We want a palletizing cell with a six-axis arm for small bottlers who still stack by hand. We're a specialist maker and sell through packaging dealers. Their fitters put it up with hand tools and a fork truck, so it arrives in sections, with no welding on site and no more than a tonne in all. Count on 100 cells a year. It's a middle-priced machine: cost matters, but so does running every day. Dealers will sell the arm on its own too, so it needs honest ratings: 25 kg including the gripper, and 1,730 mm reach to the wrist centre. Existing plinths have four M16 holes on a 335 mm square, and existing tools have a 56 mm screw circle.

The bottles are 0.7 l PET, 730 g full, 82.5 mm across and 160 high, with a flat 55 mm cap. They come upright in single file from the back, about 880 mm above the floor. I want 40 a minute on Euro pallets (EN 13698-1), stacked to 1.2 m with the pallet. Give it two pallet places, so one can be changed while the other fills. Floor space is 3.7 m wide by 2.1 m deep, not counting the infeed. The halls are wet and get wiped down daily, and no hose may dangle where it can catch a bottle. Guards to ISO 14120 and ISO 13857, electrics to EN 60204-1. The site has 400 V and air at 6 bar, and the whole thing may draw 2.4 kW. The arm's drive controller is a separate cabinet that we buy. It stands outside that floor space and takes 2 kVA.

We're machine builders in metal. There's no money for steel dies or moulds, and the assembly crew is small, so nothing should need filing to fit.

## Design

**Where the arm has to stand**

Forty bottles a minute is one every 1.5 s, too quick for an arm that carries them singly. A whole layer of 12 by 9 bottles weighs 108 × 0.73 = 79 kg, three times the payload. So I lift a row. Six bottles give me 9 s a trip and weigh 4.4 kg. Twelve would halve the trips, but that row is 996 mm long, and there is only 790 mm between the pedestal and the control cabinet.

The gripper hangs 612 mm below the flange, which is 100 mm from the wrist centre. With a row pushed into the pallet's far corner, the wrist stands 1,513 mm from axis 1, or 1,363 mm from axis 2. For a 1.2 m stack it must be 1,912 mm above the floor. An arm bolted to the floor has axis 2 at 505 mm and would need √(1363² + 1407²) = 1,959 mm. Its links span 760 + √(795² + 200²) = 1,580 mm, so that fails.

I therefore put the arm on a pedestal astride the conveyor. The belt is at 878 mm and the bottle tops at 1,038 mm. Above them come 54 mm of air, an 80 mm beam and an 18 mm pad, which puts the mounting face at 1,190 mm. The far corner now takes 1,523 mm on the first layer and 1,380 mm at 1.2 m.

**A row that nobody pushes**

The belt slides under a waiting bottle with 0.73 × 9.81 × 0.2 = 1.4 N. Without a stopper, 23 more in a full lane would squeeze the row with 33 N while the cups lift it. So an eye counts six caps past, an air cylinder puts an acetal pin into the lane, and the row stands 124 mm clear of the queue. At 0.3 m/s the next row has 620 mm to go and takes 2.1 s, while the arm is away.

Each cup has a 34 mm mouth and holds about 54 N at 0.6 bar of vacuum. A bottle weighs 7 N, but the swing also pushes it sideways with 0.73 × 5.4 × 1.5 = 6 N and, at its fastest, outward with about 7 N, both well below the lip; whether the cup then peels off must be worked out and tested.

**Twenty-five kilos at full stretch**

J2 sees 25 × 9.81 × 1.58 = 387 N m from the payload and, by my estimate, 760 N m from the links. Its 11.5 N m motor through 121 to 1 at 85% gives 1,180 N m, only 3% more. That is why the castings beyond J2 are aluminium. Whether it holds isn't shown: the links' masses must be worked out and the reducer's rating set against the sum, and a shortfall needs lighter links or a larger motor. J3 carries 25 × 9.81 × 0.82 = 201 N m of payload and about 190 N m of elbow, forearm and wrist, against 412 N m. So at full stretch a full load has to hang plumb below the wrist.

J1 has no weight to lift, only inertia: 25 × 1.73² = 75 kg m² of payload, and about 180 with the links. Its 980 N m gives 5.4 rad/s², so the 67° swing to a pallet takes about 0.9 s. J1 to J3 use cycloidal reducers, which take the shock of an emergency stop.

At the wrist, the gripper and row turned level would load J5 with about 58 N m, and it has 63, too close to rely on. A full 25 kg must keep its centre within 63 / 245 = 0.26 m sideways of that axis. J4 has 55 N m, or 0.22 m. In this cell the load hangs plumb. J6 only turns the row, whose inertia is 4.4 × 0.5² / 12 = 0.09 kg m² plus the gripper's, and 32 N m is ample.

A 400 W motor on the outside of each prong would be simplest for J5 and J6, but each is 120 mm long and would more than double the forearm's 204 mm width. They lie crosswise in the forearm instead, about 400 and 300 mm behind the wrist, and drive by toothed belts. J5 ends in a strain wave reducer. J6 goes on by bevel and spur gears, 29.2 to 1 in all.

That leaves a 50 mm bore through J4 and the flange. The gripper's 6 mm air hose and 4 mm lead run inside it, and between the forearm's open prongs about 0.7 m above the bottles, with nothing to catch one. From the turret to the elbow all leads share a 54 mm conduit in a channel of the lower arm. Below that they rise through a 62 mm tube in J1 from two sockets behind the base.

**Making a hundred**

Six links with ribs, seats and cable rooms rule out plate work, and a hundred a year doesn't pay for dies. They are sand cast with 1.1° of draft and 3 mm of stock on machined faces. The base is cast iron, since its weight costs nothing there, and the turret, which takes J2's stop, is ductile iron. Lower arm, elbow, forearm and wrist are A356. The drop-shaped cable cover is sintered in PA12, so it needs no mould.

The spur gears are 16MnCr5, hobbed and case-hardened. Motors, reducers, bevel gears, bearings, seals, curtains and the drum motor are bought.

Frame, pedestal, guard and cabinet are 304 tube and sheet, sawn or laser-cut and TIG welded. Raw edges would cut the hands that fit and wipe them, so every laser-cut piece of cell and arm is deburred first, at some cost in shop time. Welding pulls the pedestal, so its two pads are cut from 19 mm plate and faced together afterwards to 18. J2's emergency peak of 2,950 N m pulls hardest on one leg when the arm points across a corner. With the legs 0.385 and 0.61 m apart that is 2,950 × √(1/0.77² + 1/1.22²) = 4.5 kN from the torque alone, less the weight on the leg. An arm that stops upright also thrusts sideways, 1.7 m above the floor, which can about double the pull. The plate under each leg has holes for two M12 anchors, which the site supplies, 140 mm apart, with at least 0.59 m free above them. They must hold about 9 kN a leg; their type and depth are still to be chosen for the site's concrete.

To avoid filing, the dowels that clock the lower arm on its J2 and J3 reducers, where pilots already centre it, stand in slots with 1 mm of room each way. Each light curtain hangs on its upper screw, and the lower one has a slot or a wide hole.

**Keeping hands out**

Clear 5 mm polycarbonate closes sides and back above the floor frame, clamped under steel strips. Bottles enter through a tunnel 110 mm wide and 855 mm long, so an arm can't reach the gripper. Curtains close both bays. A bay may be opened only while the controller's safe zone keeps the arm out of it.

**Putting it together**

Pedestal frame, bays, guard frames, cabinet and conveyor are welded in the shop and bolted on site. The arm is built from the base up, greased, and lowered on as one unit. The gripper comes off by four bolts, the belts are behind the forearm's side covers, and the encoder batteries sit behind the connector plate.

**What I can promise**

- 25 kg: not shown, as J2 and J3 carry it at rest by only 3 and 5% on estimates; at full stretch only with the load plumb below the wrist, and elsewhere within the wrist limits above; link masses and reducer life to be tested.
- Reach: met, 150 + 1,580 = 1,730 mm.
- Plinth and tool: met, four M16 on 335 mm and a 56 mm circle.
- 40 a minute: I estimate 7 s a row against 9; to be tested.
- Bottles, infeed height, Euro pallet and 1.2 m stack: met on geometry, with 6 × 160 + 144 = 1,104 mm of stack; the paths must be taught and tested.
- Floor: met, 3,284 by 1,882 mm over outriggers and door buttons.
- Mass: 250 kg of arm and 560 kg of cell make 810 kg, an estimate that may grow by some 60 kg; met as drawn, to be weighed again after steps 1 and 3.
- Power: 2,000 VA for the arm, about 110 for the 24 V side and 400 × 0.3 × √3 = 208 for the drum motor make 2.3 kVA; 400 V is met, but 2.4 kW only by 3% on an estimate, so the 24 V devices' ratings must be added up before release. The air is 6 bar, and the site must add a filter and a lockable valve.
- Site work and dies: met; no welding on site, and no steel dies or moulds. Lifting the arm on by fork truck isn't shown, as it has no lifting points yet.
- Filing: to be tested; some pieces may still need fitting by hand. The welded frames' tolerances must be added up first, and tight holes opened on the drawing.
- Hoses: not shown; the arm's run inside it, between its prongs or in the conduit, the gripper's stay above the cup bar, and the stopper's outside the lane rail. But the site's air hose and the controller's two leads to the base aren't in the model yet. They end right above the lane and need a fixed run clear of it.
- Changing one pallet while the other fills: missed until step 1 below is worked out and tested. The curtains stand only 55 to 140 mm before the pallet, and a hand covers that in less than 0.1 s, so safety rests on the safe zones and the measured stopping distance. In the bay being filled that isn't enough, as the arm takes 0.9 / 2 = 0.45 s to brake a full swing. And from an open bay a hand can reach the gripper at the conveyor, where it picks rows for the other pallet.
- Guard and electrical standards: ISO 13857 is missed at the sides, where an 80 mm slot stays open under the outer pallet guides, 150 mm from the pallet instead of 850, with a gap of about 34 mm between guide and side sheet. It is missed at the back and front too, where 80 mm slots under the middle frame lie about 0.4 and 0.3 m from a pallet. And it is missed over the top, as the guard is 1.95 m high and the gripper, at a full stack, works less than 0.2 m from the side sheets, where a hand can reach over to it (step 3). The bays' fronts wait for step 1. The rest is designed to them, to be tested.
- Wet hall: missed until step 2 is done, as the forearm's motor room is open to the hose way. The cell's tube and sheet metal are stainless, the gripper's aluminium. The rest of the arm's sealing is to be tested.
- Cost: not costed.
- Running every day: not shown; at 400 trips an hour, the lives of reducers, bearings, belts and bending leads must be worked out.

One more thing stays open: the conduit bends to a radius under 100 mm at both ends of J3. Palletizing doesn't use them, but buyers of the arm alone may, so the conduit needs wider bows or J3 a shorter travel.

**What comes next**

None of these three steps is in the model that follows, and all hold up its release.

1. Put a locked door before each bay's curtains and an air-driven rising screen between bay and conveyor; the door opens from outside only while the arm is kept out of that bay and the screen is up. To be worked out are how the doors swing or slide, the screens' height, guides and drive beside the arm's path, and the interlocks. The doors have 218 mm of depth to spare, and doors, screens and the parts of step 3 together 130 kg.
2. Seal the forearm's motor room where its leads come in. Four leads pass there beside the heads of the screws that hold the forearm, so a split seal has to be worked out that closes round both.
3. Close the slots under the outer guides and under the frame's front and back down to 15 mm above the floor, as behind the bays, and the gap beside the guides to 12 mm. Raise the guard until no hand can reach over it to gripper or arm. To be worked out are the guard's height, how the plates pass the outriggers and how they are fixed to guides and frame.

design.py (build123d, millimetres) builds the pieces and their assembly, and ends with product, the parts list, where each made piece names the folder of its shop programs. Part 1 of 8:

FILE: design.py
"""Two-bay bottle palletizer: a six-axis hollow-wrist arm (25 kg, 1730 reach) on a pedestal, in a guarded cell."""

import math
from functools import cache

from build123d import *


# ---------------------------------------------------------------- Links and pose
# Each link has x forward, y to its left and z up, as with the lower arm upright and the forearm level.
MOUNT_Z = 1190  # the arm's mounting face above the floor
L_OUT, L_UP = 150, 505
LOWER_ARM, ELBOW_UP, FOREARM, FLANGE_OUT = 760, 200, 795, 100
LEAN, DIP = 10, 69  # the lower arm leans forward, the forearm dips, the flange looks down

BASE = Pos(0, 0, MOUNT_Z) * Rot(0, 0, -90)
ARM = BASE * Pos(L_OUT, 0, L_UP) * Rot(0, LEAN, 0)
ELBOW = ARM * Pos(0, 0, LOWER_ARM) * Rot(0, DIP - LEAN, 0)
FORE = ELBOW * Pos(0, 0, ELBOW_UP)
WRIST = FORE * Pos(FOREARM, 0, 0) * Rot(0, 90 - DIP, 0)

# ---------------------------------------------------------------- Shop sizes
DRAFT = math.tan(math.radians(1.1))
STOCK = 3  # on cast faces that are machined
LEAD = 0.5  # lead-in of seats and spigots
SLIP = 0.04  # off a spigot's diameter
TIGHT, SNUG, SNUG_SMALL = 0.03, 0.015, 0.01  # interference on a pressed ring's diameter, on a k5 or N7 seat, and on a small bearing's
END_FLOAT = 1  # behind the outer ring of a bearing that slides in its seat
DOWEL_SLOT = 1  # the room each way of a dowel that only clocks its piece, in line with the pilot or the other dowel
CLAMP_GAP = 0.15  # under a ring that clamps a bearing, filled with liquid gasket
CORD, CORD_SEAT = 2, 2.7  # O-rings lie in the lead-in of a seat: 21% squeeze, 86% fill
FINE, RELIEF = 1.5, 3  # the pitch of the ring nuts' threads, and the groove that they run out in
SEAL_LEAD = (4, 5.5)  # DIN 3760: the cone that opens a seal's lip, off the diameter and long
THIN = 0.02  # off the teeth of gears whose mesh is set when they are fitted
ZERO_PIN = 6  # an axis is at its zero when a gauge pin passes through the reamed holes of both links
PITCH = {3: 0.5, 4: 0.7, 5: 0.8, 6: 1, 8: 1.25, 10: 1.5, 12: 1.75, 16: 2, 9.728: 0.907, 16.662: 1.337}
TAP_DRILL = {3: 2.5, 4: 3.3, 5: 4.2, 6: 5, 8: 6.8, 10: 8.5, 12: 10.2, 16: 14, 9.728: 8.8, 16.662: 15.5}
CLEAR = {3: 3.4, 4: 4.5, 5: 5.5, 6: 6.6, 8: 9, 10: 11, 12: 13.5, 16: 18}
HEAD = {3: (5.5, 2.5), 4: (7, 3), 5: (8.5, 4), 6: (10, 5), 8: (13, 6), 10: (16, 8), 12: (18, 10), 16: (24, 14)}  # ISO 4762: head, key
R18, R38 = 9.728, 16.662  # ISO 7 taper threads R 1/8 and R 3/8
GA14, GA11, PLATE5, PLATE6, PLATE10, PLATE13, PLATE16, PLATE19 = 1.9, 3.04, 4.76, 6.35, 9.53, 12.7, 15.88, 19.05

WAYS = {"+x": (1, 0, 0), "-x": (-1, 0, 0), "+y": (0, 1, 0), "-y": (0, -1, 0), "+z": (0, 0, 1), "-z": (0, 0, -1)}


def spot(way, x=0, y=0, z=0):
    """A place on a face that looks that way."""
    return Plane((x, y, z), x_dir=(0, 1, 0) if way[1] == "x" else (1, 0, 0), z_dir=WAYS[way]).location


def circle(centre, diameter, count, start=0):
    return [centre * Pos(*polar(diameter / 2, start + 360 * k / count)) for k in range(count)]


def grid(centre, along, across):
    return [centre * Pos(u, v) for u in along for v in across]


def lifted(spots, height):
    return [s * Pos(0, 0, height) for s in spots]


def polar(r, degrees):
    return r * math.cos(math.radians(degrees)), r * math.sin(math.radians(degrees))


HERE = Location()

# ---------------------------------------------------------------- Servo motors, with their sizes and insides
# IEC 60072 style faces: square, pilot, pilot height, screw circle, screw, flange thickness, shaft, shaft length, key
FACE_130 = dict(side=130, pilot=110, rim=6, pcd=145, screw=8, flange=12, shaft=24, out=58, key=8, collar=30, shoulder=26)
FACE_60 = dict(side=60, pilot=50, rim=3, pcd=70, screw=5, flange=7, shaft=14, out=25, key=5, collar=15, shoulder=3)
MOTOR_1800 = dict(FACE_130, stator=102, brake=38, encoder=35)
MOTOR_850 = dict(FACE_130, stator=77, brake=38, encoder=35)
MOTOR_400 = dict(FACE_60, stator=68, brake=30, encoder=22)
KEY_OUT = {8: 3, 6: 2.5, 5: 2}  # DIN 6885: how far a key stands out of its shaft

# ---------------------------------------------------------------- Base and J1
# Walls, reducer, gears
FOOT_SIDE, FOOT_THICK, FOOT_HOLES = 375, 22, 335
BARREL_R, BARREL_TOP, BARREL_WALL = 185, 160, 9
BOX_BACK, BOX_HALF, BOX_TOP = -290, 105, 100
DECK_LOW, DECK_TOP = 67, 85  # the deck that carries the reducer
S_CARRIER_D, S_CASE_D, S_FLANGE_D, S_FLANGE_T, S_SEAT = 176, 205, 250, 25, 145
S_RATIO, S_MODULE, S_TEETH = 36.75, 2.5, (18, 66)
S_MOTOR_AT, S_MOTOR_Z = 135, 235
S_MOTOR_XY = polar(S_MODULE * sum(S_TEETH) / 2, S_MOTOR_AT)
S_GEAR_FOOT, S_GEAR_LOW, S_GEAR_TOP, S_BEARING_Z, S_SEAL_Z = 162, 183, 207, 209, 220
TUBE_D, TUBE_BORE, TUBE_TOP = 70, 62, 236
FOOT_BOLTS = grid(spot("+z", z=FOOT_THICK), *[(-FOOT_HOLES / 2, FOOT_HOLES / 2)] * 2)
FOOT_DOWEL, FOOT_DOWELS = 12, [spot("-z", 110, s * FOOT_HOLES / 2) for s in (-1, 1)]
# A pin under the turret slides a dog against one of two urethane rings, so J1 stops just past 180 each way
DOG_R, DOG_Z, STOP_PIN, DOG_RING, DOG_LUGS, DOG_LUG_TOP = 205, 122, 20, (34, 15), (50, 80), 139
DOG = spot("+y", -DOG_R, 0, DOG_Z)
DOG_TRAVEL = DOG_LUGS[0] - DOG_RING[1] - PLATE19 / 2
S_ZERO = (-186, 65)
S_CARRIER_SCREWS = circle(spot("-z", z=DECK_LOW), 146, 9)
S_CASE_SCREWS = circle(spot("-z", z=S_SEAT), 230, 12, -S_MOTOR_AT)[1:]  # none under the pinion
S_GEAR_SCREWS = circle(spot("+z", z=S_GEAR_FOOT), 112, 8)  # their heads pass the centre bearing
TUBE_SCREWS = circle(spot("-z", z=DECK_LOW), 88, 4, 45)
S_MOTOR = spot("+z", *S_MOTOR_XY, S_MOTOR_Z) * Rot(0, 0, S_MOTOR_AT + 90)
S_PLUGS = [spot("-z", *polar(61, 140), DECK_LOW), spot("+y", S_MOTOR_XY[0], 160, 214)]  # outlet under the reducer, inlet at the pinion
EARTH_SCREW = spot("+z", -168, -128, FOOT_THICK)
PLATE_FACE = spot("-x", BOX_BACK, 0, BOX_TOP / 2)
PLATE_SCREWS = grid(PLATE_FACE, (-95, 0, 95), (-42, 42))
# MIL-DTL-5015 box sockets, shells 40 and 24: place, flange, hole spacing, screw, body, the plug's nut
POWER = dict(at=PLATE_FACE * Pos(-55.5, 0), flange=69.9, spacing=55.6, m=4, body=58, nut=67)
SIGNAL = dict(at=PLATE_FACE * Pos(2.5, 0), flange=44.5, spacing=34.9, m=3, body=35, nut=43)
SOCKET_FLANGE = 3.2
TRAY_Y, TRAY_Z, TRAY_WIDE, TRAY_LONG = 55.5, 20, 62, 122
TRAY_SCREWS = [spot("-x", BOX_BACK, TRAY_Y + y, 42) for y in (-20, 20)]
AIR_INLET, GREASE_DRAIN = (spot("-x", BOX_BACK, y, 69) for y in (40, 69))
BOARD_SIZE, BOARD_CORNER, BOARD_T, BOARD_POST = (50, 60), 2, 1.6, 8
BOARD_FACE = spot("+z", BOX_BACK + 36, TRAY_Y, TRAY_Z + GA11)
BOARD_SCREWS = grid(BOARD_FACE, (-20.5, 20.5), (-25.5, 25.5))
BOARD_INLET, BOARD_OUTLET, BOARD_PACKS = (3, -22), (-2, 22), (18, (-11, -1, 9))  # its connectors
BATTERY_D, BATTERY_PITCH, BATTERY_Z = 15, 19, 13.5
BATTERY_HOLDER = BOARD_FACE * Pos(56, 0)
BATTERIES = grid(BATTERY_HOLDER, (-BATTERY_PITCH, 0, BATTERY_PITCH), (0,))

# ---------------------------------------------------------------- Turret and J2
# Walls, seats
RING_R, RING_LOW, RING_TOP = 225, 163, 190
S_STOP_PIN = spot("-z", DOG_R, 0, RING_LOW)
DRUM_TOP, DRUM_WALL, LEDGE_R = 291, 9, 212
SIDE_BOX_Y, SIDE_BOX_X = -250, (-125, 40)
SHOULDER_R, SHOULDER_NEAR, SHOULDER_FAR = 138, -112, 30
# Sections of the column under the shoulder: height, back, front, right, left, corner
COLUMN = [(272, 16, 204, -108, 112, 45), (330, 16, 228, -108, 84, 40), (410, 17, 263, -108, 46, 28), (500, 18, 284, -108, 27, 16)]
CONDUIT_D, CONDUIT_FOOT, GRIP_D, GRIP_WALL = 54, (75, -230), 60, 9  # it rises outside the sweep of the lower arm
GRIP_ROOM_R, HARNESS_WAY = 31, (48, -200)  # the room under the grip, and the way to it through the drum's wall
GRIP_SEAT = spot("+z", *CONDUIT_FOOT, DRUM_TOP - 6)
# Cycloidal reducers: flange, its thickness, spigot, its length, carrier, its waist, its face above the seat, circles and screws, first stage
L_REDUCER = dict(flange=221, thick=18, spigot=180, deep=28, carrier=150, waist=138, face=46, case_pcd=202, case_m=10, pcd=116, m=12, motor=76,
    dowel=38, module=1.25, teeth=(15, 45), wide=12, cranks=3)
U_REDUCER = dict(flange=159, thick=14, spigot=130, deep=25, carrier=106, waist=98, face=37, case_pcd=145, case_m=6, pcd=80, m=8, motor=71,
    dowel=27, module=1, teeth=(15, 39), wide=10, cranks=2)
REDUCER_PINS, REDUCER_SCREWS, CARRIER_DOWEL = 40, 12, 8
L_RATIO, U_RATIO = (1 + REDUCER_PINS * r["teeth"][1] / r["teeth"][0] for r in (L_REDUCER, U_REDUCER))
CRANK_TOP, CRANK_D, PINION_SHIFT = 20, 20, 0.3  # the input gear is the sun of the crank gears; pinions of 15 teeth are shifted
L_SEAT = spot("-y", L_OUT, -88, L_UP)
L_MOTOR = spot("+y", L_OUT, -88 + L_REDUCER["motor"], L_UP)
L_OUTLET = L_MOTOR * Pos(0, -77)
L_ZERO_R = 128
# The lower arm's buffers meet the striker just past each end of J2; a bevel behind it leaves the arm room for their stroke
STRIKER = [(50, 283, 3), (139, 283, 3), (117, 332, 3), (58, 316, 3)]
STRIKER_CORE = [(66, 296, 5), (118, 296, 5), (109, 315, 5), (68, 304, 5)]  # it is hollow from the column's inside
SIDE_BOX_FLANGE = 17  # takes the box cover's screws; behind it the wall is cored thin
S_PINION_CORE, S_PINION_FLOOR = 50, 171  # the J1 pinion's room is cored and then milled
S_SCREW_ROOM = (40, 6)  # in its floor, for the pinion's end screw: across and deep
BACK_BEVEL = [(-160, 268, 3), (-70, 296, 3), (-160, 296, 3)]
SIDE_COVER = spot("-y", sum(SIDE_BOX_X) / 2, SIDE_BOX_Y, 254)
SIDE_COVER_SCREWS = grid(SIDE_COVER, (-70, 70), (-20, 20))

# ---------------------------------------------------------------- Lower arm
# Outlines run anticlockwise round circles (u, v, radius); a negative radius is a hollow.
ARM_SIDE = [(0, 0, 136), (355, 420, -380), (0, LOWER_ARM, 96), (266, 400, 400)]
ARM_PARTING, ARM_RIB, ARM_OUTER = -129, 15, -240
ARM_LOW_FACE, ARM_LOW_DISH, ARM_TOP_FACE, ARM_TOP_DISH, ARM_CAP_Y = -118, -152, -95, -131, -160
ARM_COVER_Z = (250, 556)
ARM_COVER_SCREWS = [spot("-y", x, ARM_OUTER, z) for x, z in ((-125.5, 270), (-124.5, 410), (-112, 536), (-4, 270), (-34, 410), (-16.5, 536))]
ARM_LOW = spot("-y", 0, ARM_LOW_DISH, 0)
ARM_TOP = spot("-y", 0, ARM_TOP_DISH, LOWER_ARM)
ARM_CAP = spot("-y", 0, ARM_CAP_Y, LOWER_ARM)
ARM_CAP_SCREWS = circle(ARM_CAP, 134, 4, 45)
ARM_CORE_HOLES = [spot("+y", -68, -124, z) for z in (280, 540)]
# they also hold the casting on the mill
ARM_DRAINS = [spot("+y", x, -106, z) for x, z in ((-90, 200), (-25, 200), (-75, 615), (-25, 615))]
ARM_STOPS = [spot("+x", 80, -142, 172), spot("-x", -139, -142, 125)]
U_STOP_R, U_STOP_AT, U_STOP_D, U_ZERO_R = 115, -70, 30, 89
U_STOP = spot("+y", polar(U_STOP_R, U_STOP_AT)[0], -99, LOWER_ARM + polar(U_STOP_R, U_STOP_AT)[1])

# ---------------------------------------------------------------- Elbow, J3 and J4
ELBOW_R, ELBOW_NEAR = 98, -90
U_SEAT = spot("-y", 0, -68, 0)
U_MOTOR = spot("+y", 0, -68 + U_REDUCER["motor"], 0)
U_OUTLET = spot("-x", -ELBOW_R + 2, -27, 0)
# Two horns on the hub meet the lower arm's bumper just past each end of J3: the angle of the face and the way that the horn lies
HORNS = ((24.5, 1), (121.5, -1))
LEAD_OUT = spot("+y", 140, 43, 62)  # where the J3 and J4 leads leave the housing
ROLL_R, NECK_R, GEAR_FACE, NECK_FACE, ROOT_FACE = 86, 74, 75, 284, 302
R_RATIO, R_MODULE, R_TEETH, R_PINION_AT = 50, 1.5, (48, 80), -38
R_PINION_Y, R_PINION_DZ = polar(R_MODULE * sum(R_TEETH) / 2, R_PINION_AT)
R_GEAR_X, R_GEAR_WIDE, R_COVER_T, R_BOX = 82, 18, 14, 62
HOLLOW = 50  # the bore for hoses through forearm and wrist
GEAR_CASE = [(0, ELBOW_UP, 88), (R_PINION_Y, ELBOW_UP + R_PINION_DZ, 59)]  # y, z, radius
R_COVER = spot("-x", GEAR_FACE - R_COVER_T, 0, ELBOW_UP)
R_COVER_SCREWS, R_COVER_DOWELS = ([spot("-x", GEAR_FACE, y + polar(r - 7, a)[0], z + polar(r - 7, a)[1]) for (y, z, r), angles in zip(GEAR_CASE, both)
    for a in angles] for both in (((25, 75, 125, 175, 225, 280), (45, 225, 290, 350)), ((150,), (260,))))
R_REDUCER = spot("-x", GEAR_FACE - R_COVER_T, R_PINION_Y, ELBOW_UP + R_PINION_DZ)
R_PILOT, R_FLANGE_D, R_REDUCER_SCREWS = 72, 93, circle(R_REDUCER, 82, 8, 22.5)
# The reducer's seat is oblong: a jack screw slides the pinion into the gear until the play is gone, and the eight screws clamp it there
R_SLIDE, R_JACK = 0.25, R_REDUCER * Rot(0, 0, -R_PINION_AT) * spot("+x", GEAR_CASE[1][2], 0, -R_COVER_T / 2)
R_GREASE = [spot("+z", NECK_FACE - 10, 0, ELBOW_UP + NECK_R - 1), spot("+y", NECK_FACE - 21, NECK_R - 1, ELBOW_UP)]  # into the bearing, and out behind it
R_SEAL_X, R_ZERO, ROOT_DOWEL = NECK_FACE - 36, Pos(0, -67), Pos(0, 39, ROOT_FACE + 3)
R_MOTOR = spot("-y", 0, R_PINION_Y - R_BOX / 2, ELBOW_UP + R_PINION_DZ)
R_PLUGS = [R_COVER * Pos(*polar(64, a)) for a in (-97, 150)]
R_GEAR_SCREWS = circle(spot("-x", GEAR_FACE - R_COVER_T - 1), 61, 8)
R_RING_SCREWS = circle(spot("+x", NECK_FACE), 134, 8, 22.5)
ROOT_WALL = 318
ROOT_SCREWS = circle(spot("+x", ROOT_WALL), 78, 8, 22.5)
TOP_PADS, PAD_TOP = (150, 228), 292
DROP = [(188, 166, 74), (128, 226, 22)]  # the cable housing's outline
DROP_FACE, DROP_TOP = -112, -172
DROP_SCREWS = [spot("-y", DROP[0][0] + polar(65, a)[0], DROP_FACE, DROP[0][1] + polar(65, a)[1])
    for a in (15, 285)] + [spot("-y", 124, DROP_FACE, 230)]
INLET = Plane((140, -146, 122), x_dir=(0.68, 0, -0.73), z_dir=(-0.73, -0.7, -0.68)).location  # where the conduit enters

# ---------------------------------------------------------------- Forearm, J5 and J6
FORE_SIDE = [(332, -14, 20), (490, -294, -300), (FOREARM, 0, 64), (530, 32, 80), (354, 106, 20)]
FORK_IN, CHAMBER_FLOOR, FORE_RIM, FORE_OUT, RIM_WIDE = 60, 72, 88, 100, 11
MOTOR_SEAT, BELT_Y, BELT_WIDE, BELT_PITCH = 67, 86, 9, 3
B_BELT, T_BELT, SMALL_PULLEY, LARGE_PULLEY = 300, 267, 30, 90  # teeth; HTD 3M
MOTOR_PLATE, PLATE_TRAVEL = (98, 68), 2.5
GASKET, GASKET_GAP = 1, 0.8  # under the side covers, free and squeezed


def belt_span(teeth, small, large):
    """The distance between two pulleys that a belt of so many teeth asks for."""
    r1, r2, span = small * BELT_PITCH / math.tau, large * BELT_PITCH / math.tau, teeth * BELT_PITCH / 2
    for _ in range(20):
        lean = math.asin((r2 - r1) / span)
        span = (teeth * BELT_PITCH - math.pi * (r1 + r2) - 2 * lean * (r2 - r1)) / (2 * math.cos(lean))
    return span


B_SPAN, T_SPAN = belt_span(B_BELT, SMALL_PULLEY, SMALL_PULLEY), belt_span(T_BELT, SMALL_PULLEY, LARGE_PULLEY)
B_RISE, T_RISE = 9.5, 11.8  # the belts climb from the wrist to their motors
B_MOTOR = spot("-y", FOREARM - polar(B_SPAN, B_RISE)[0], MOTOR_SEAT, polar(B_SPAN, B_RISE)[1])
T_MOTOR = spot("+y", FOREARM - polar(T_SPAN, T_RISE)[0], -MOTOR_SEAT, polar(T_SPAN, T_RISE)[1])
FLIP = Rot(180, 0, 0)
PLATE_SLOTS = ((-41, 41), (-22, 22))
SIDE_SCREWS = [(319, -12), (346, 117), (450, 112), (556, 102), (680, 79), (812, 55), (848, -22), (776, -54.5), (630, -15), (490, 12.5)]
B_RATIO, B_SEAT_Y, B_CARRIER_Y, B_LEG_IN = 80, 68, 40, 31
B_SEAT = spot("+y", FOREARM, B_SEAT_Y, 0)
B_PILOT, B_FLANGE_D, B_CASE_SCREWS = 86, 104, circle(B_SEAT, 96, 8, 22.5)
# The wave generator's shaft takes the belt's pull in two ball bearings, in the input cover and in the reducer's output: bore, outside, width
B_BEARING, B_BEARING_Z, B_PILOT_BEARING, B_PILOT_BEARING_Z = (15, 28, 7), 3, (10, 22, 6), -20
B_FLANGE_T, B_COVER_PILOT, B_COVER_T = 6, 68, 2.5
INPUT_D, INPUT_KEY, INPUT_KEY_LONG, END_WASHER = 15, 5, 10, 3  # the shafts of both driven pulleys
B_CARRIER_SCREWS = circle(spot("-y", 0, B_LEG_IN, 0), 36, 6)
ACCESS_PLUGS = [spot("+x", 556, y, 37) for y in (-15, 15)]
PLUG_WINDOWS = [(477, 66), (411, 66)]  # x, z: under the left and the right cover, over the sockets of the other side's motor
B_ZERO_R, T_ZERO_R = 57.5, 53.5

NOSE_R, NOSE_BACK, NOSE_FACE, LEG_FACE = 57, 44, 84, -58
T_MODULE, T_TEETH, BEVEL_MODULE, BEVEL_TEETH, BEVEL_WIDE = 1, (15, 73), 1.5, (15, 30), 8
T_SHAFT_Y = -T_MODULE * sum(T_TEETH) / 2
T_GEAR_X, T_BEARING_X, BEVEL_PIN_X, BEVEL_HUB = (46, 60.5), 67, 4, (0, 15)
T_ROOM_BACK, T_ROOM_STEP = 78, 50  # the gear room is narrow up to this step, where the J5 reducer passes behind its wall
# The pinion runs in an eccentric sleeve: back, shoulder, front; diameter; throw; the way that it goes in by
SLEEVE_X, SLEEVE_D, SLEEVE_THROW, SLEEVE_WAY = (16.5, 26.5, 45), 20, 0.5, 22
NEEDLE_SEAT, SLEEVE_NOTCH, NOTCH_SPREAD = 11, 6, 6.25
# Two set screws, reached from outside, stand in notches of the solid land between its needle bushes. One in and the other out
# rocks the sleeve by up to 12 degrees, 0.1 into or out of mesh; both tight lock it there
SLEEVE_LAND_X, LOCK_SPREAD, LOCK_LONG = (SLEEVE_X[0] + SLEEVE_X[2]) / 2, 7.5, 12
SLEEVE_LOCKS = [spot("+z", SLEEVE_LAND_X, T_SHAFT_Y + y, 20) for y in (-LOCK_SPREAD, LOCK_SPREAD)]
TRUNNION = spot("-y", 0, LEG_FACE, 0)
TRUNNION_SCREWS = [TRUNNION * Pos(*polar(67 / 2, side * a)) for side in (1, -1) for a in (60, 105, 150)]  # none over the sleeve or its way in
T_RING_SCREWS = circle(spot("+x", NOSE_FACE), 107, 8, 22.5)
T_GREASE = [spot("+z", 62, 0, NOSE_R - 2), spot("+z", 0, -38, 41)]
FLANGE_PILOT = 62
TOOL_SCREWS = circle(spot("+x", FLANGE_OUT), 56, 8, 22.5)
TOOL_DOWEL_R = 28


# ================================================================ Features
MACHINING = []  # the machined features of the piece that was built last, in order


def placed(axis, u, v, w):
    return {"x": Vector(w, u, v), "y": Vector(u, w, v), "z": Vector(u, v, w)}[axis]


def outline(circles, inset=0, axis="z", level=0):
    """Straights and arcs round the circles, drawn in by inset, square to the axis."""
    rounds = [(complex(u, v), r - inset) for u, v, r in circles]
    if len(rounds) == 1:
        return Wire.make_circle(rounds[0][1], Plane(placed(axis, *circles[0][:2], level), x_dir=placed(axis, 1, 0, 0), z_dir=WAYS["+" + axis]))
    normals = []
    for (a, ra), (b, rb) in zip(rounds, rounds[1:] + rounds[:1]):
        sine = (ra - rb) / abs(b - a)
        normals.append((b - a) / abs(b - a) * complex(sine, -math.sqrt(1 - sine * sine)))
    edges, at = [], lambda p: placed(axis, p.real, p.imag, level)
    for k, (c, r) in enumerate(rounds):
        before, after, (c2, r2) = normals[k - 1], normals[k], rounds[(k + 1) % len(rounds)]
        turn = math.atan2((after / before).imag, (after / before).real) % math.tau - (math.tau if circles[k][2] < 0 else 0)
        middle = before * complex(math.cos(turn / 2), math.sin(turn / 2))
        edges += [Edge.make_three_point_arc(at(c + r * before), at(c + r * middle), at(c + r * after)),
            Edge.make_line(at(c + r * after), at(c2 + r2 * after))]
    return Wire(edges)


def rect(u0, u1, v0, v1, r):
    return [(u0 + r, v0 + r, r), (u1 - r, v0 + r, r), (u1 - r, v1 - r, r), (u0 + r, v1 - r, r)]


def stack(circles, levels, axis="y"):
    """A solid through copies of one outline, each at its (level, inset)."""
    return Solid.make_loft([outline(circles, inset, axis, level) for level, inset in levels], ruled=True)


def rounded(solid, axis, low, high):
    """Rounds the edges of a solid's two ends."""
    for end, radius in ((0, low), (-1, high)):
        if radius:
            solid = solid.fillet(radius, solid.faces().sort_by(Axis((0, 0, 0), WAYS["+" + axis]))[end].edges())
    return solid


def drafted(circles, low, high, edges=(0, 0), axis="y", parting=0, inset=0):
    """A prism along the pull that narrows away from the parting."""
    widest = min(max(parting, low), high)
    return rounded(stack(circles, [(w, inset + abs(w - widest) * DRAFT) for w in sorted({low, widest, high})], axis), axis, *edges)


def prism(circles, low, high, axis="z", inset=0):
    return Solid.extrude(Face(outline(circles, inset, axis, low)), placed(axis, 0, 0, high - low))


def crowned(solid, x0, x1, z0, z1, reach=260):
    """Gives draft, along y, to the ends of a body whose axis lies in the parting."""
    return solid & drafted(rect(x0, x1, z0, z1, 6), -reach, reach)


def block(x0, x1, y0, y1, z0, z1):
    return Solid.make_box(x1 - x0, y1 - y0, z1 - z0, Plane((x0, y0, z0)))


def section(points):
    """Half a section through the z axis, from (diameter, z)."""
    return Face(Wire.make_polygon([(d / 2, 0, z) for d, z in points]))


def spun(points, at=HERE):
    return at * Solid.revolve(section(points), 360, Axis.Z)


def rod(d, z0, z1, at=HERE, bore=0):
    return spun([(bore, z0), (d, z0), (d, z1), (bore, z1)], at)


def steps(start, *lengths):
    """(diameter, z) points of a stepped shaft or bore, from (diameter, end) of each step."""
    points = []
    for d, end in lengths:
        points += [(d, start), (d, end)]
        start = end
    return points


def seal_cone(d, z, way=1):
    """The end of a shaft, at z, that enters a seal; the shaft lies that way from it."""
    return [(d - SEAL_LEAD[0], z), (d, z + way * SEAL_LEAD[1])][::way]


def turned(outside, inside=()):
    """The section of a turned piece, with a lead-in on each outer corner."""
    inside = list(inside) or [(0, outside[0][1]), (0, outside[-1][1])]
    corners, points = [complex(d / 2, z) for d, z in outside + inside[::-1]], []
    for a, b, c in zip(corners[-1:] + corners, corners, corners[1:] + corners[:1]):
        sharp = b.real > 0 and ((c - b) / (b - a)).imag > abs(((c - b) / (b - a)).real) and min(abs(b - a), abs(c - b)) > 2.4 * LEAD
        points += [b + (n - b) / abs(n - b) * LEAD for n in (a, c)] if sharp else [b]
    MACHINING.append(dict(kind="turned", points=[(2 * p.real, p.imag) for p in points]))
    return section([(2 * p.real, p.imag) for p in points])


def cut(tool, spots=(HERE,)):
    add([s * tool for s in spots], mode=Mode.SUBTRACT)


def bore(at, d, depth=0, above=0, cored=0, fit=False, lead=LEAD, note="seat"):
    """A round seat, depth below the spot, cleared from above it; a fit is bored to H7 and has a lead-in."""
    MACHINING.append(dict(kind="bore", spots=[at], d=d, depth=depth, above=above, cored=cored, fit=fit, note=note))
    cut(rod(d, -depth, 0.01 if fit else above), [at])
    if fit and lead:
        lead_in(at, d, lead, note, depth)


def lead_in(at, d, lead, note, depth=6):
    MACHINING.append(dict(kind="lead", spots=[at], d=d, depth=depth, lead=lead, note=note))
    cut(spun([(0, -lead - 0.2), (d - 0.4, -lead - 0.2), (d + 2 * lead, 0), (d + 2 * lead, 0.01), (0, 0.01)]), [at])


def bore_in_line(at, d, depth, cored, lead, note):
    """A through seat that is roughed from its mouth and finished from behind, in the set-up of the seat that it must run with."""
    bore(at, d - 0.6, depth + 1, cored=cored, note=f"{note}, roughed")
    bore(at * FLIP * Pos(0, 0, depth + 1), d, depth + 2, cored=d - 0.6, fit=True, lead=0, note=note)
    lead_in(at, d, lead, note)


def flat(at, circles, above, note, cored=0):
    """A milled face inside an outline, cleared from above it."""
    MACHINING.append(dict(kind="flat", spots=[at], circles=circles, depth=0, above=above, cored=cored, note=note))
    cut(prism(circles, 0, above), [at])


def pocket(at, long, wide, corner, above, note):
    flat(at, rect(-long / 2, long / 2, -wide / 2, wide / 2, corner), above, note)


def back_face(at, d, height, through, note):
    """A face that looks away from the tool, cut through a bore."""
    MACHINING.append(dict(kind="back", spots=[at], d=d, height=height, through=through, note=note))
    cut(rod(d, -height, 0), [at])


def drill(spots, d, depth, note="holes"):
    """Holes through a wall of that depth."""
    MACHINING.append(dict(kind="drill", spots=spots, d=d, depth=depth + 0.5 + 0.18 * d, above=0, note=note))
    cut(spun([(0, -depth - 0.5 - 0.18 * d), (d, -depth - 0.5), (d, 0.01), (0, 0.01)]), spots)


def spot_face(spots, d, above, note="screw seats"):
    MACHINING.append(dict(kind="spot", spots=spots, d=d, depth=0, above=above, note=note))
    cut(rod(d, 0, above), spots)


def tap(spots, m, depth, drilled=0, note="threads"):
    """Tapped holes; the drill goes three pitches deeper, or as far as given."""
    core, drilled = TAP_DRILL[m], drilled or depth + 3 * PITCH[m]
    MACHINING.append(dict(kind="tap", spots=spots, m=m, d=core, thread=depth, depth=drilled + 0.18 * core, above=0, note=note))
    cut(spun([(0, -drilled - 0.18 * core), (core, -drilled), (core, -depth), (m, -depth), (m, 0.01), (0, 0.01)]), spots)


def tap_through(spots, m, wall, note="threads"):
    tap(spots, m, wall + 2 * PITCH[m], wall + 4 * PITCH[m], note)


def fine_thread(d, start, end, inside=False):
    """Cut on the lathe, from its open end to its run-out."""
    MACHINING.append(dict(kind="thread", d=d, pitch=FINE, start=start, end=end, inside=inside))


def ream(spots, d, depth, note="dowel"):
    """Reamed holes; the drill goes 2 deeper."""
    core = round(d) - (0.2 if d <= 13 else 0.5)
    MACHINING.append(dict(kind="ream", spots=spots, size=d, d=core, reamed=depth, depth=depth + 2 + 0.18 * core, above=0, note=note))
    cut(spun([(0, -depth - 2 - 0.18 * core), (core, -depth - 2), (core, -depth), (d, -depth), (d, 0.01), (0, 0.01)]), spots)


def dowel_slot(at, d, depth, toward):
    """As wide as its dowel, H7, and drawn out toward the place that centres the piece; the drill goes 2 deeper."""
    at = Plane(at.position, x_dir=toward.position - at.position, z_dir=Plane(at).z_dir).location
    ends = [(way * DOWEL_SLOT, 0, d / 2) for way in (-1, 1)]
    drill([at], d - 0.2, depth + 1.5, "dowel slot")
    MACHINING.append(dict(kind="slot", spots=[at], circles=ends, d=d, depth=depth, note="dowel slot"))
    cut(prism(ends, -depth, 0.01), [at])


def toothed(module, teeth, shift=0, backlash=0.06, level=0):
    """An involute outline of 20 degrees, with a tooth on +x."""
    r, angle = module * teeth / 2, math.radians(20)
    base, tip, root = r * math.cos(angle), r + module * (1 + shift), r - module * (1.25 - shift)
    involute = lambda a: math.tan(a) - a
    half = lambda rr: math.degrees((math.pi / 2 + 2 * shift * math.tan(angle) - backlash / module) / teeth + involute(angle)
        - involute(math.acos(min(base / rr, 1))))
    start, edges = max(base, root), []
    for k in range(teeth):
        at = lambda rr, side, k=k: (*polar(rr, 360 * k / teeth + side * half(rr)), level)
        flank = (start, (2 * start + tip) / 3, tip)
        edges += [Edge.make_three_point_arc(*(at(rr, -1) for rr in flank)), Edge.make_line(at(tip, -1), at(tip, 1)),
            Edge.make_three_point_arc(*(at(rr, 1) for rr in flank[::-1]))]
        floor = [at(start, 1), at(root, 1), at(root, -1, k + 1), at(start, -1, k + 1)] if root < start else [at(root, 1), at(root, -1, k + 1)]
        edges += [Edge.make_line(a, b) for a, b in zip(floor, floor[1:])]
    return Wire(edges)


def hob(module, teeth, low, high, shift=0, thin=0):
    backlash = thin or 0.04 * module
    MACHINING.append(dict(kind="hob", module=module, teeth=teeth, low=low, high=high, shift=shift, backlash=backlash))
    rim = outline([(0, 0, module * (teeth / 2 + 2))], level=low)
    extrude(Face(rim, [toothed(module, teeth, shift, backlash, low)]), amount=high - low, dir=(0, 0, 1), mode=Mode.SUBTRACT)


def keyway(shaft, key, low, high):
    to = shaft / 2 + KEY_OUT[key] + 0.3
    MACHINING.append(dict(kind="keyway", key=key, to=to, low=low, high=high))
    cut(block(0, to, -key / 2, key / 2, low, high))


def key_on(shaft, key, low, high):
    add(block(0, shaft / 2 + KEY_OUT[key], -key / 2 + 0.01, key / 2 - 0.01, low, high))


def holes(spots, d, depth):
    """Plain holes of a bought part or a sheet."""
    cut(rod(d, -depth, 0.01), spots)


def threads(spots, m, depth):
    return [dict(male=False, d=m, pitch=PITCH[m], **{"from": list(s.position), "to": list((s * Pos(0, 0, -depth)).position)}) for s in spots]


def male(d, start, end, pitch=None):
    return [dict(male=True, d=d, pitch=pitch or PITCH[d], **{"from": [0, 0, start], "to": [0, 0, end]})]


def female(d, end, pitch, start=0):
    return [dict(male(d, start, end, pitch)[0], male=False)]


def seen_from(origin, spots):
    return [origin.inverse() * s for s in spots]


def socket_screws(at, socket):
    return grid(at, *[(-socket["spacing"] / 2, socket["spacing"] / 2)] * 2)


def motor_screws(at, motor):
    return circle(at, motor["pcd"], 4, 45)


def case_screws(at, reducer):
    return circle(at, reducer["case_pcd"], REDUCER_SCREWS, 15)


def carrier_screws(at, reducer):
    return circle(at, reducer["pcd"], REDUCER_SCREWS, 15)


# ================================================================ Castings of the arm: skin, cores, machining
UP = spot("+z")
ROLL_AXIS = spot("+x", 0, 0, ELBOW_UP)


@cache
def base_skin():
    half = FOOT_SIDE / 2
    with BuildPart() as skin:
        add(drafted(rect(-half, half, -half, half, 24), -STOCK, FOOT_THICK + 2, (0, 4), "z", -STOCK))
        add(spun([(0, 0), (2 * BARREL_R + 2, 0), (2 * BARREL_R - 4, BARREL_TOP - 2), (2 * BARREL_R - 8, BARREL_TOP),
            (2 * (BARREL_R - BARREL_WALL - 2), BARREL_TOP),
                  (2 * (BARREL_R - BARREL_WALL - 4), DECK_TOP + 4), (2 * (BARREL_R - BARREL_WALL - 10), DECK_TOP - 3), (216, DECK_TOP - 3),
                  (200, DECK_TOP + 7), (0, DECK_TOP + 7)]))
        add(drafted(rect(BOX_BACK - STOCK - 1, -146, -BOX_HALF - 1, BOX_HALF + 1, 8), -STOCK, BOX_TOP, (0, 4), "z", -STOCK)
            - rod(2 * BARREL_R - 12, DECK_TOP - 6, BOX_TOP + 1))
        for side in (-1, 1):
            add(drafted(rect(-DOG_R - 22, -150, *sorted(side * y for y in DOG_LUGS), 5), BOX_TOP - 2, DOG_LUG_TOP, (0, 3), "z", -STOCK)
                - rod(2 * BARREL_R - 12, 0, BARREL_TOP))
    return skin.part


@cache
def base_cores():
    inside = BARREL_R - BARREL_WALL - 1
    with BuildPart() as core:
        add(spun([(0, -30), (2 * inside - 4, -30), (2 * inside, -STOCK), (2 * inside - 2, DECK_LOW - 2), (2 * inside - 14, DECK_LOW + 5),
            (250, DECK_LOW + 5),
                  (230, DECK_LOW - STOCK), (66, DECK_LOW - STOCK), (62, DECK_TOP + 30), (0, DECK_TOP + 30)]))
        add(prism(rect(-88, 88, 15, BOX_TOP - 15, 6), BOX_BACK - 10, -140, "x") - rod(2 * inside - 4, DECK_LOW - 2, BOX_TOP))
        add(drafted(rect(BOX_BACK - 40, BOX_BACK - STOCK + 1.5, -96, 96, 4), -STOCK, BOX_TOP - 8, axis="z", parting=-STOCK))
    return [core.part]


def make_base():
    with BuildPart() as base:
        add(base_skin())
        add(base_cores(), mode=Mode.SUBTRACT)
        pocket(spot("-z", -52), 560, 450, 41, above=STOCK + 3, note="mounting face")
        bore(spot("-z", z=DECK_LOW), 226, above=STOCK + 1, cored=60, note="underside of the deck")
        drill(S_CARRIER_SCREWS, CLEAR[12], DECK_TOP - DECK_LOW + 7, "carrier screws")
        tap(TUBE_SCREWS, 5, 12, note="cable tube screws")
        tap_through(S_PLUGS[:1], R38, DECK_TOP - DECK_LOW + 6, "grease outlet")
        bore(spot("+z", z=DECK_TOP + 4), 220, above=5, cored=60, note="top of the deck")
        bore(spot("+z", z=DECK_TOP + 4), S_CARRIER_D, 4, cored=60, fit=True, note="carrier pilot")
        bore(spot("+z", z=DECK_TOP), TUBE_D, DECK_TOP - DECK_LOW + STOCK + 1, cored=60, fit=True, lead=0, note="cable tube seat")
        lead_in(spot("-z", z=DECK_LOW), TUBE_D, CORD_SEAT, "cable tube seat")
        spot_face(FOOT_BOLTS, 34, 3)
        spot_face([EARTH_SCREW], 14, 3, "earth seat")
        tap([EARTH_SCREW], 6, 13, note="earth screw")
        drill(FOOT_BOLTS, CLEAR[16], FOOT_THICK + STOCK, "anchor bolts")
        pocket(PLATE_FACE, 250, 140, 20, above=STOCK + 2, note="connector face")
        tap(PLATE_SCREWS, 4, 11, note="connector plate screws")
        ream(FOOT_DOWELS, FOOT_DOWEL, 13)
        ream([spot("+z", *S_ZERO, DOG_LUG_TOP)], ZERO_PIN, 12, "J1 zero")
        ream([DOG * Pos(0, 0, DOG_LUGS[1])], STOP_PIN - TIGHT, 2 * DOG_LUGS[1] + 1, "dog rod")
    return base.part


def column(wall=0):
    """The column that flares from the shoulder into the drum; its front and back are crowned for draft."""
    plans = []
    for z, back, front, right, left, r in COLUMN:
        corners = [(back + r + 4, right + r, r), (front - r - 0.6 * r, right + r, r), (front - r, -2, r), (front - r - 0.006 * left * r, left - r, r),
            (back + r + 3, left - r, r), (back + r, -2, r)]
        plans.append(outline(corners, wall, "z", z - wall * (z == COLUMN[0][0])))
    return Solid.make_loft(plans)


@cache
def turret_skin():
    x0, x1 = SIDE_BOX_X
    with BuildPart() as skin:
        add(crowned(spun([(0, 150), (2 * RING_R - 36, 150), (2 * RING_R, RING_LOW + 5), (2 * RING_R, RING_TOP - 5), (2 * RING_R - 36, 203),
            (0, 203)]), -300, 300, RING_LOW - 1, RING_TOP + 1))
        add(crowned(rod(S_FLANGE_D + 14, 100, 300), -300, 300, S_SEAT - STOCK - 2, RING_TOP - 10))
        add(crowned(rod(2 * BARREL_R, 100, 400), -300, 300, RING_TOP - 10, DRUM_TOP))
        add(crowned(rod(2 * LEDGE_R, 100, 400), 10, 300, DRUM_TOP - 17, DRUM_TOP))
        plan = [(x0 + 4, SIDE_BOX_Y - STOCK + 8, 8), (x1, SIDE_BOX_Y - STOCK + 12, 12), (92, -190, 14), (98, -120, 8), (x0, -100, 8)]
        corner = [(*CONDUIT_FOOT, GRIP_ROOM_R + DRUM_WALL), (110, -120, 8), (40, -120, 8)]
        add(crowned(prism(plan, 100, 400) + prism(corner, 100, 400), -300, 300, 216, DRUM_TOP, reach=280))
        add(column())
        add(drafted([(L_OUT, L_UP, SHOULDER_R)], SHOULDER_NEAR, SHOULDER_FAR, (3, 10)))
        add(drafted(STRIKER, -160, -100))
        cut(drafted(BACK_BEVEL, -270, -116, parting=-270, inset=-1.5))
    return skin.part


@cache
def turret_cores():
    inside, roof = BARREL_R - DRUM_WALL, DRUM_TOP - 11
    with BuildPart() as room:
        add(rod(2 * inside, RING_LOW + 12, roof))
        motor_boss = spun([(0, 100), *steps(100, (80, S_MOTOR_Z - 24), (172, S_MOTOR_Z + STOCK)), (0, S_MOTOR_Z + STOCK)], Pos(*S_MOTOR_XY))
        add([rod(196, 100, S_MOTOR_Z + STOCK), motor_boss, block(-96, -52, 90, 180, 196, S_MOTOR_Z - 3)], mode=Mode.SUBTRACT)
        add(drafted(rect(-230, 14, S_MOTOR_Z + STOCK, 330, 6), -14, 230))  # open over the J1 motor
        add(drafted(rect(SIDE_COVER.position.X - 62, SIDE_COVER.position.X + 62, 230, roof - 2, 6), SIDE_BOX_Y - 30, -120))
        add(drafted(rect(SIDE_BOX_X[0] + 4, SIDE_COVER.position.X, 230, roof - 2, 6), SIDE_BOX_Y + SIDE_BOX_FLANGE, -120))
        way = [(*at, GRIP_ROOM_R) for at in (HARNESS_WAY, (20, -150), (-10, -200))]
        under_grip = [(*CONDUIT_FOOT, GRIP_ROOM_R), (91, -186, 16), (*HARNESS_WAY, 25)]
        add([prism(plan, 231, GRIP_SEAT.position.Z - GRIP_WALL) for plan in (way, under_grip)])
        cut(prism(BACK_BEVEL, -300, -107, "y", -DRUM_WALL))
        add(drafted(rect(150, 250, 224, 268, 6), -28, 28))  # the window
        hub = spun([(0, -200), (236, -200), (236, -59), (196, -59), (196, -20), (268, -20), (268, 200), (0, 200)], spot("+y", L_OUT, 0, L_UP))
        add([column(DRUM_WALL) - hub - block(0, 300, -200, 200, 440, 600) - rod(600, 200, roof + 4, bore=2 * inside - 2),
            rod(256, -58, -21, spot("+y", L_OUT, 0, L_UP), 198)])
        add([drafted(STRIKER_CORE, -148, -90, (3, 0)), rod(S_PINION_CORE, S_PINION_FLOOR + STOCK, S_MOTOR_Z + 10, Pos(*S_MOTOR_XY))])
    shoulder = spun([(0, 60), (206, 60), (212, 22), (212, STOCK), (174, STOCK), (172, -37), (168, -52), (104, -56), (104, -79), (236, -79),
        (248, -85), (250, -92), (246, -170), (0, -170)], L_SEAT)
    gears = crowned(spun([(0, 100), (198, 100), (198, 158), (172, 158), (172, S_BEARING_Z - STOCK), (68, S_BEARING_Z - STOCK), (68, 250), (0, 250)]),
        -200, 200, 110, 260)
    return [room.part + gears, shoulder]


def reducer_seat(at, reducer, motor, rim, room):
    """The seats of a cycloidal reducer and, behind it, of its motor."""
    bore(at, reducer["flange"] + 3, above=rim, cored=reducer["spigot"] - 10, note="reducer flange")
    bore(at, reducer["spigot"], room, cored=reducer["spigot"] - 10, fit=True, lead=CORD_SEAT, note="reducer pilot")
    tap(case_screws(at, reducer), reducer["case_m"], 2 * reducer["case_m"] + 1, note="reducer screws")
    bore(motor, 176, above=STOCK + 1, cored=100, note="motor face")
    bore_in_line(motor, FACE_130["pilot"], 23, 100, CORD_SEAT, "motor pilot")
    tap(motor_screws(motor, FACE_130), 8, 15, note="motor screws")

def make_turret():
    under = spot("-z", z=S_SEAT)
    with BuildPart() as turret:
        add(turret_skin())
        add(turret_cores(), mode=Mode.SUBTRACT)
        bore(under, S_FLANGE_D + 30, above=STOCK + 3, cored=190, note="J1 reducer flange")
        bore(under, S_CASE_D, 16, cored=165, fit=True, lead=CORD_SEAT, note="J1 reducer pilot")
        bore(spot("-z", z=S_BEARING_Z), 177, above=S_BEARING_Z - S_SEAT - 15, cored=64, note="gear room")
        bore(spot("-z", z=S_BEARING_Z), 100, 10 + END_FLOAT, cored=64, fit=True, note="centre gear bearing")
        bore(spot("-z", z=S_SEAL_Z), 90, 10, cored=64, fit=True, note="cable tube seal")
        bore(spot("-z", z=S_SEAL_Z + 10), TUBE_D + 4, 10, cored=64, note="cable tube clearance")
        tap(S_CASE_SCREWS, 10, 18, note="J1 reducer screws")
        bore(S_MOTOR, 168, above=8, note="J1 motor face")
        bore(S_MOTOR, FACE_130["pilot"], 7, fit=True, lead=CORD_SEAT, note="J1 motor pilot")
        bore(S_MOTOR * Pos(0, 0, -7), 58, S_MOTOR_Z - 7 - S_PINION_FLOOR, note="pinion room")
        bore(S_MOTOR * Pos(0, 0, S_PINION_FLOOR - S_MOTOR_Z), *S_SCREW_ROOM, note="room for the end screw")
        tap(motor_screws(S_MOTOR, FACE_130), 8, 15, note="J1 motor screws")
        bore(GRIP_SEAT, GRIP_D + 7, above=6, note="conduit")
        bore(GRIP_SEAT, GRIP_D, 11, note="conduit")
        reducer_seat(L_SEAT, L_REDUCER, L_MOTOR, 25, 36)
        pocket(SIDE_COVER * Pos(-9, 0), 182, 92, 12, above=STOCK + 1, note="cable box face")
        tap(SIDE_COVER_SCREWS, 5, 11, note="cable box screws")
        tap([L_OUTLET], R38, 12, 30, "J2 grease outlet")
        spot_face(S_PLUGS[1:], 24, 18, "plug seat")
        tap(S_PLUGS[1:], R38, 12, 62, "J1 grease inlet")
        spot_face([S_STOP_PIN], 26, 2, "stop pin seat")
        ream([S_STOP_PIN], STOP_PIN - TIGHT, 20, "stop pin")
        ream([spot("-z", *S_ZERO, RING_LOW - 1)], ZERO_PIN, RING_TOP - RING_LOW + 3, "J1 zero")
        ream([spot("-y", L_OUT, SHOULDER_NEAR, L_UP - L_ZERO_R)], ZERO_PIN, 12, "J2 zero")
    return turret.part


@cache
def arm_skin():
    # The arm seen from the front (y, z): it bows outward, clear of the folded forearm.
    front = [(-176, -170, 10), (-125, -170, 10), (-155, 150, 40), (76, 330, -200), (76, 540, -200), (-132, 680, 40), (-102, 890, 10),
             (-153, 890, 10), (-243, 730, -80), (-183, 560, 60), (-183, 240, 60), (-266, 50, -80)]
    channel = [(-330, -200, 20), (-175, -200, 20), (-185, 95, 30), (-124, 215, -60), (-204, 720, 20), (-330, 720, 20)]
    with BuildPart() as skin:
        add(drafted(ARM_SIDE, -260, -80, parting=ARM_PARTING) & prism(front, -300, 300, "x"))
        fillet([e for e in skin.edges() if e.geom_type != GeomType.LINE or abs(e.tangent_at(0).X) + abs(e.tangent_at(0).Y) < 0.8
            if abs(e.center().Y - ARM_PARTING) > 1], 3)
        add(stack(ARM_SIDE, [(-260, ARM_RIB), (-140, ARM_RIB + 120 * DRAFT)]) & prism(channel, -300, 300, "x"), mode=Mode.SUBTRACT)
        add(drafted([(0, LOWER_ARM, 57)], -200, ARM_TOP_DISH - STOCK, parting=-200), mode=Mode.SUBTRACT)
        add(spun([(160, 10), (170, -12), (178, -16), (222, -16), (230, -12), (234, 10)], ARM_LOW), mode=Mode.SUBTRACT)
        for at, root in zip(ARM_STOPS, (30, -100)):
            x, _, z = at.position
            add(drafted(rect(*sorted((root, x)), z - 22, z + 22, 6), -166, -121, (4, 2), parting=ARM_PARTING))
        add(drafted([(U_STOP.position.X, U_STOP.position.Z, 19)], -135, U_STOP.position.Y + STOCK, (4, 0), parting=ARM_PARTING))
    return skin.part


@cache
def arm_cores():
    with BuildPart() as core:
        add(prism(ARM_SIDE, -200, -100, "y", 9) & prism([(-140, 160, 8), (-140, 668, 8), (-168, 640, 8), (-168, 215, 8)], -300, 300, "x"))
        add([spun([(0, -20), (40, -20), (38, 35), (0, 35)], at) for at in ARM_CORE_HOLES])
    return [core.part]
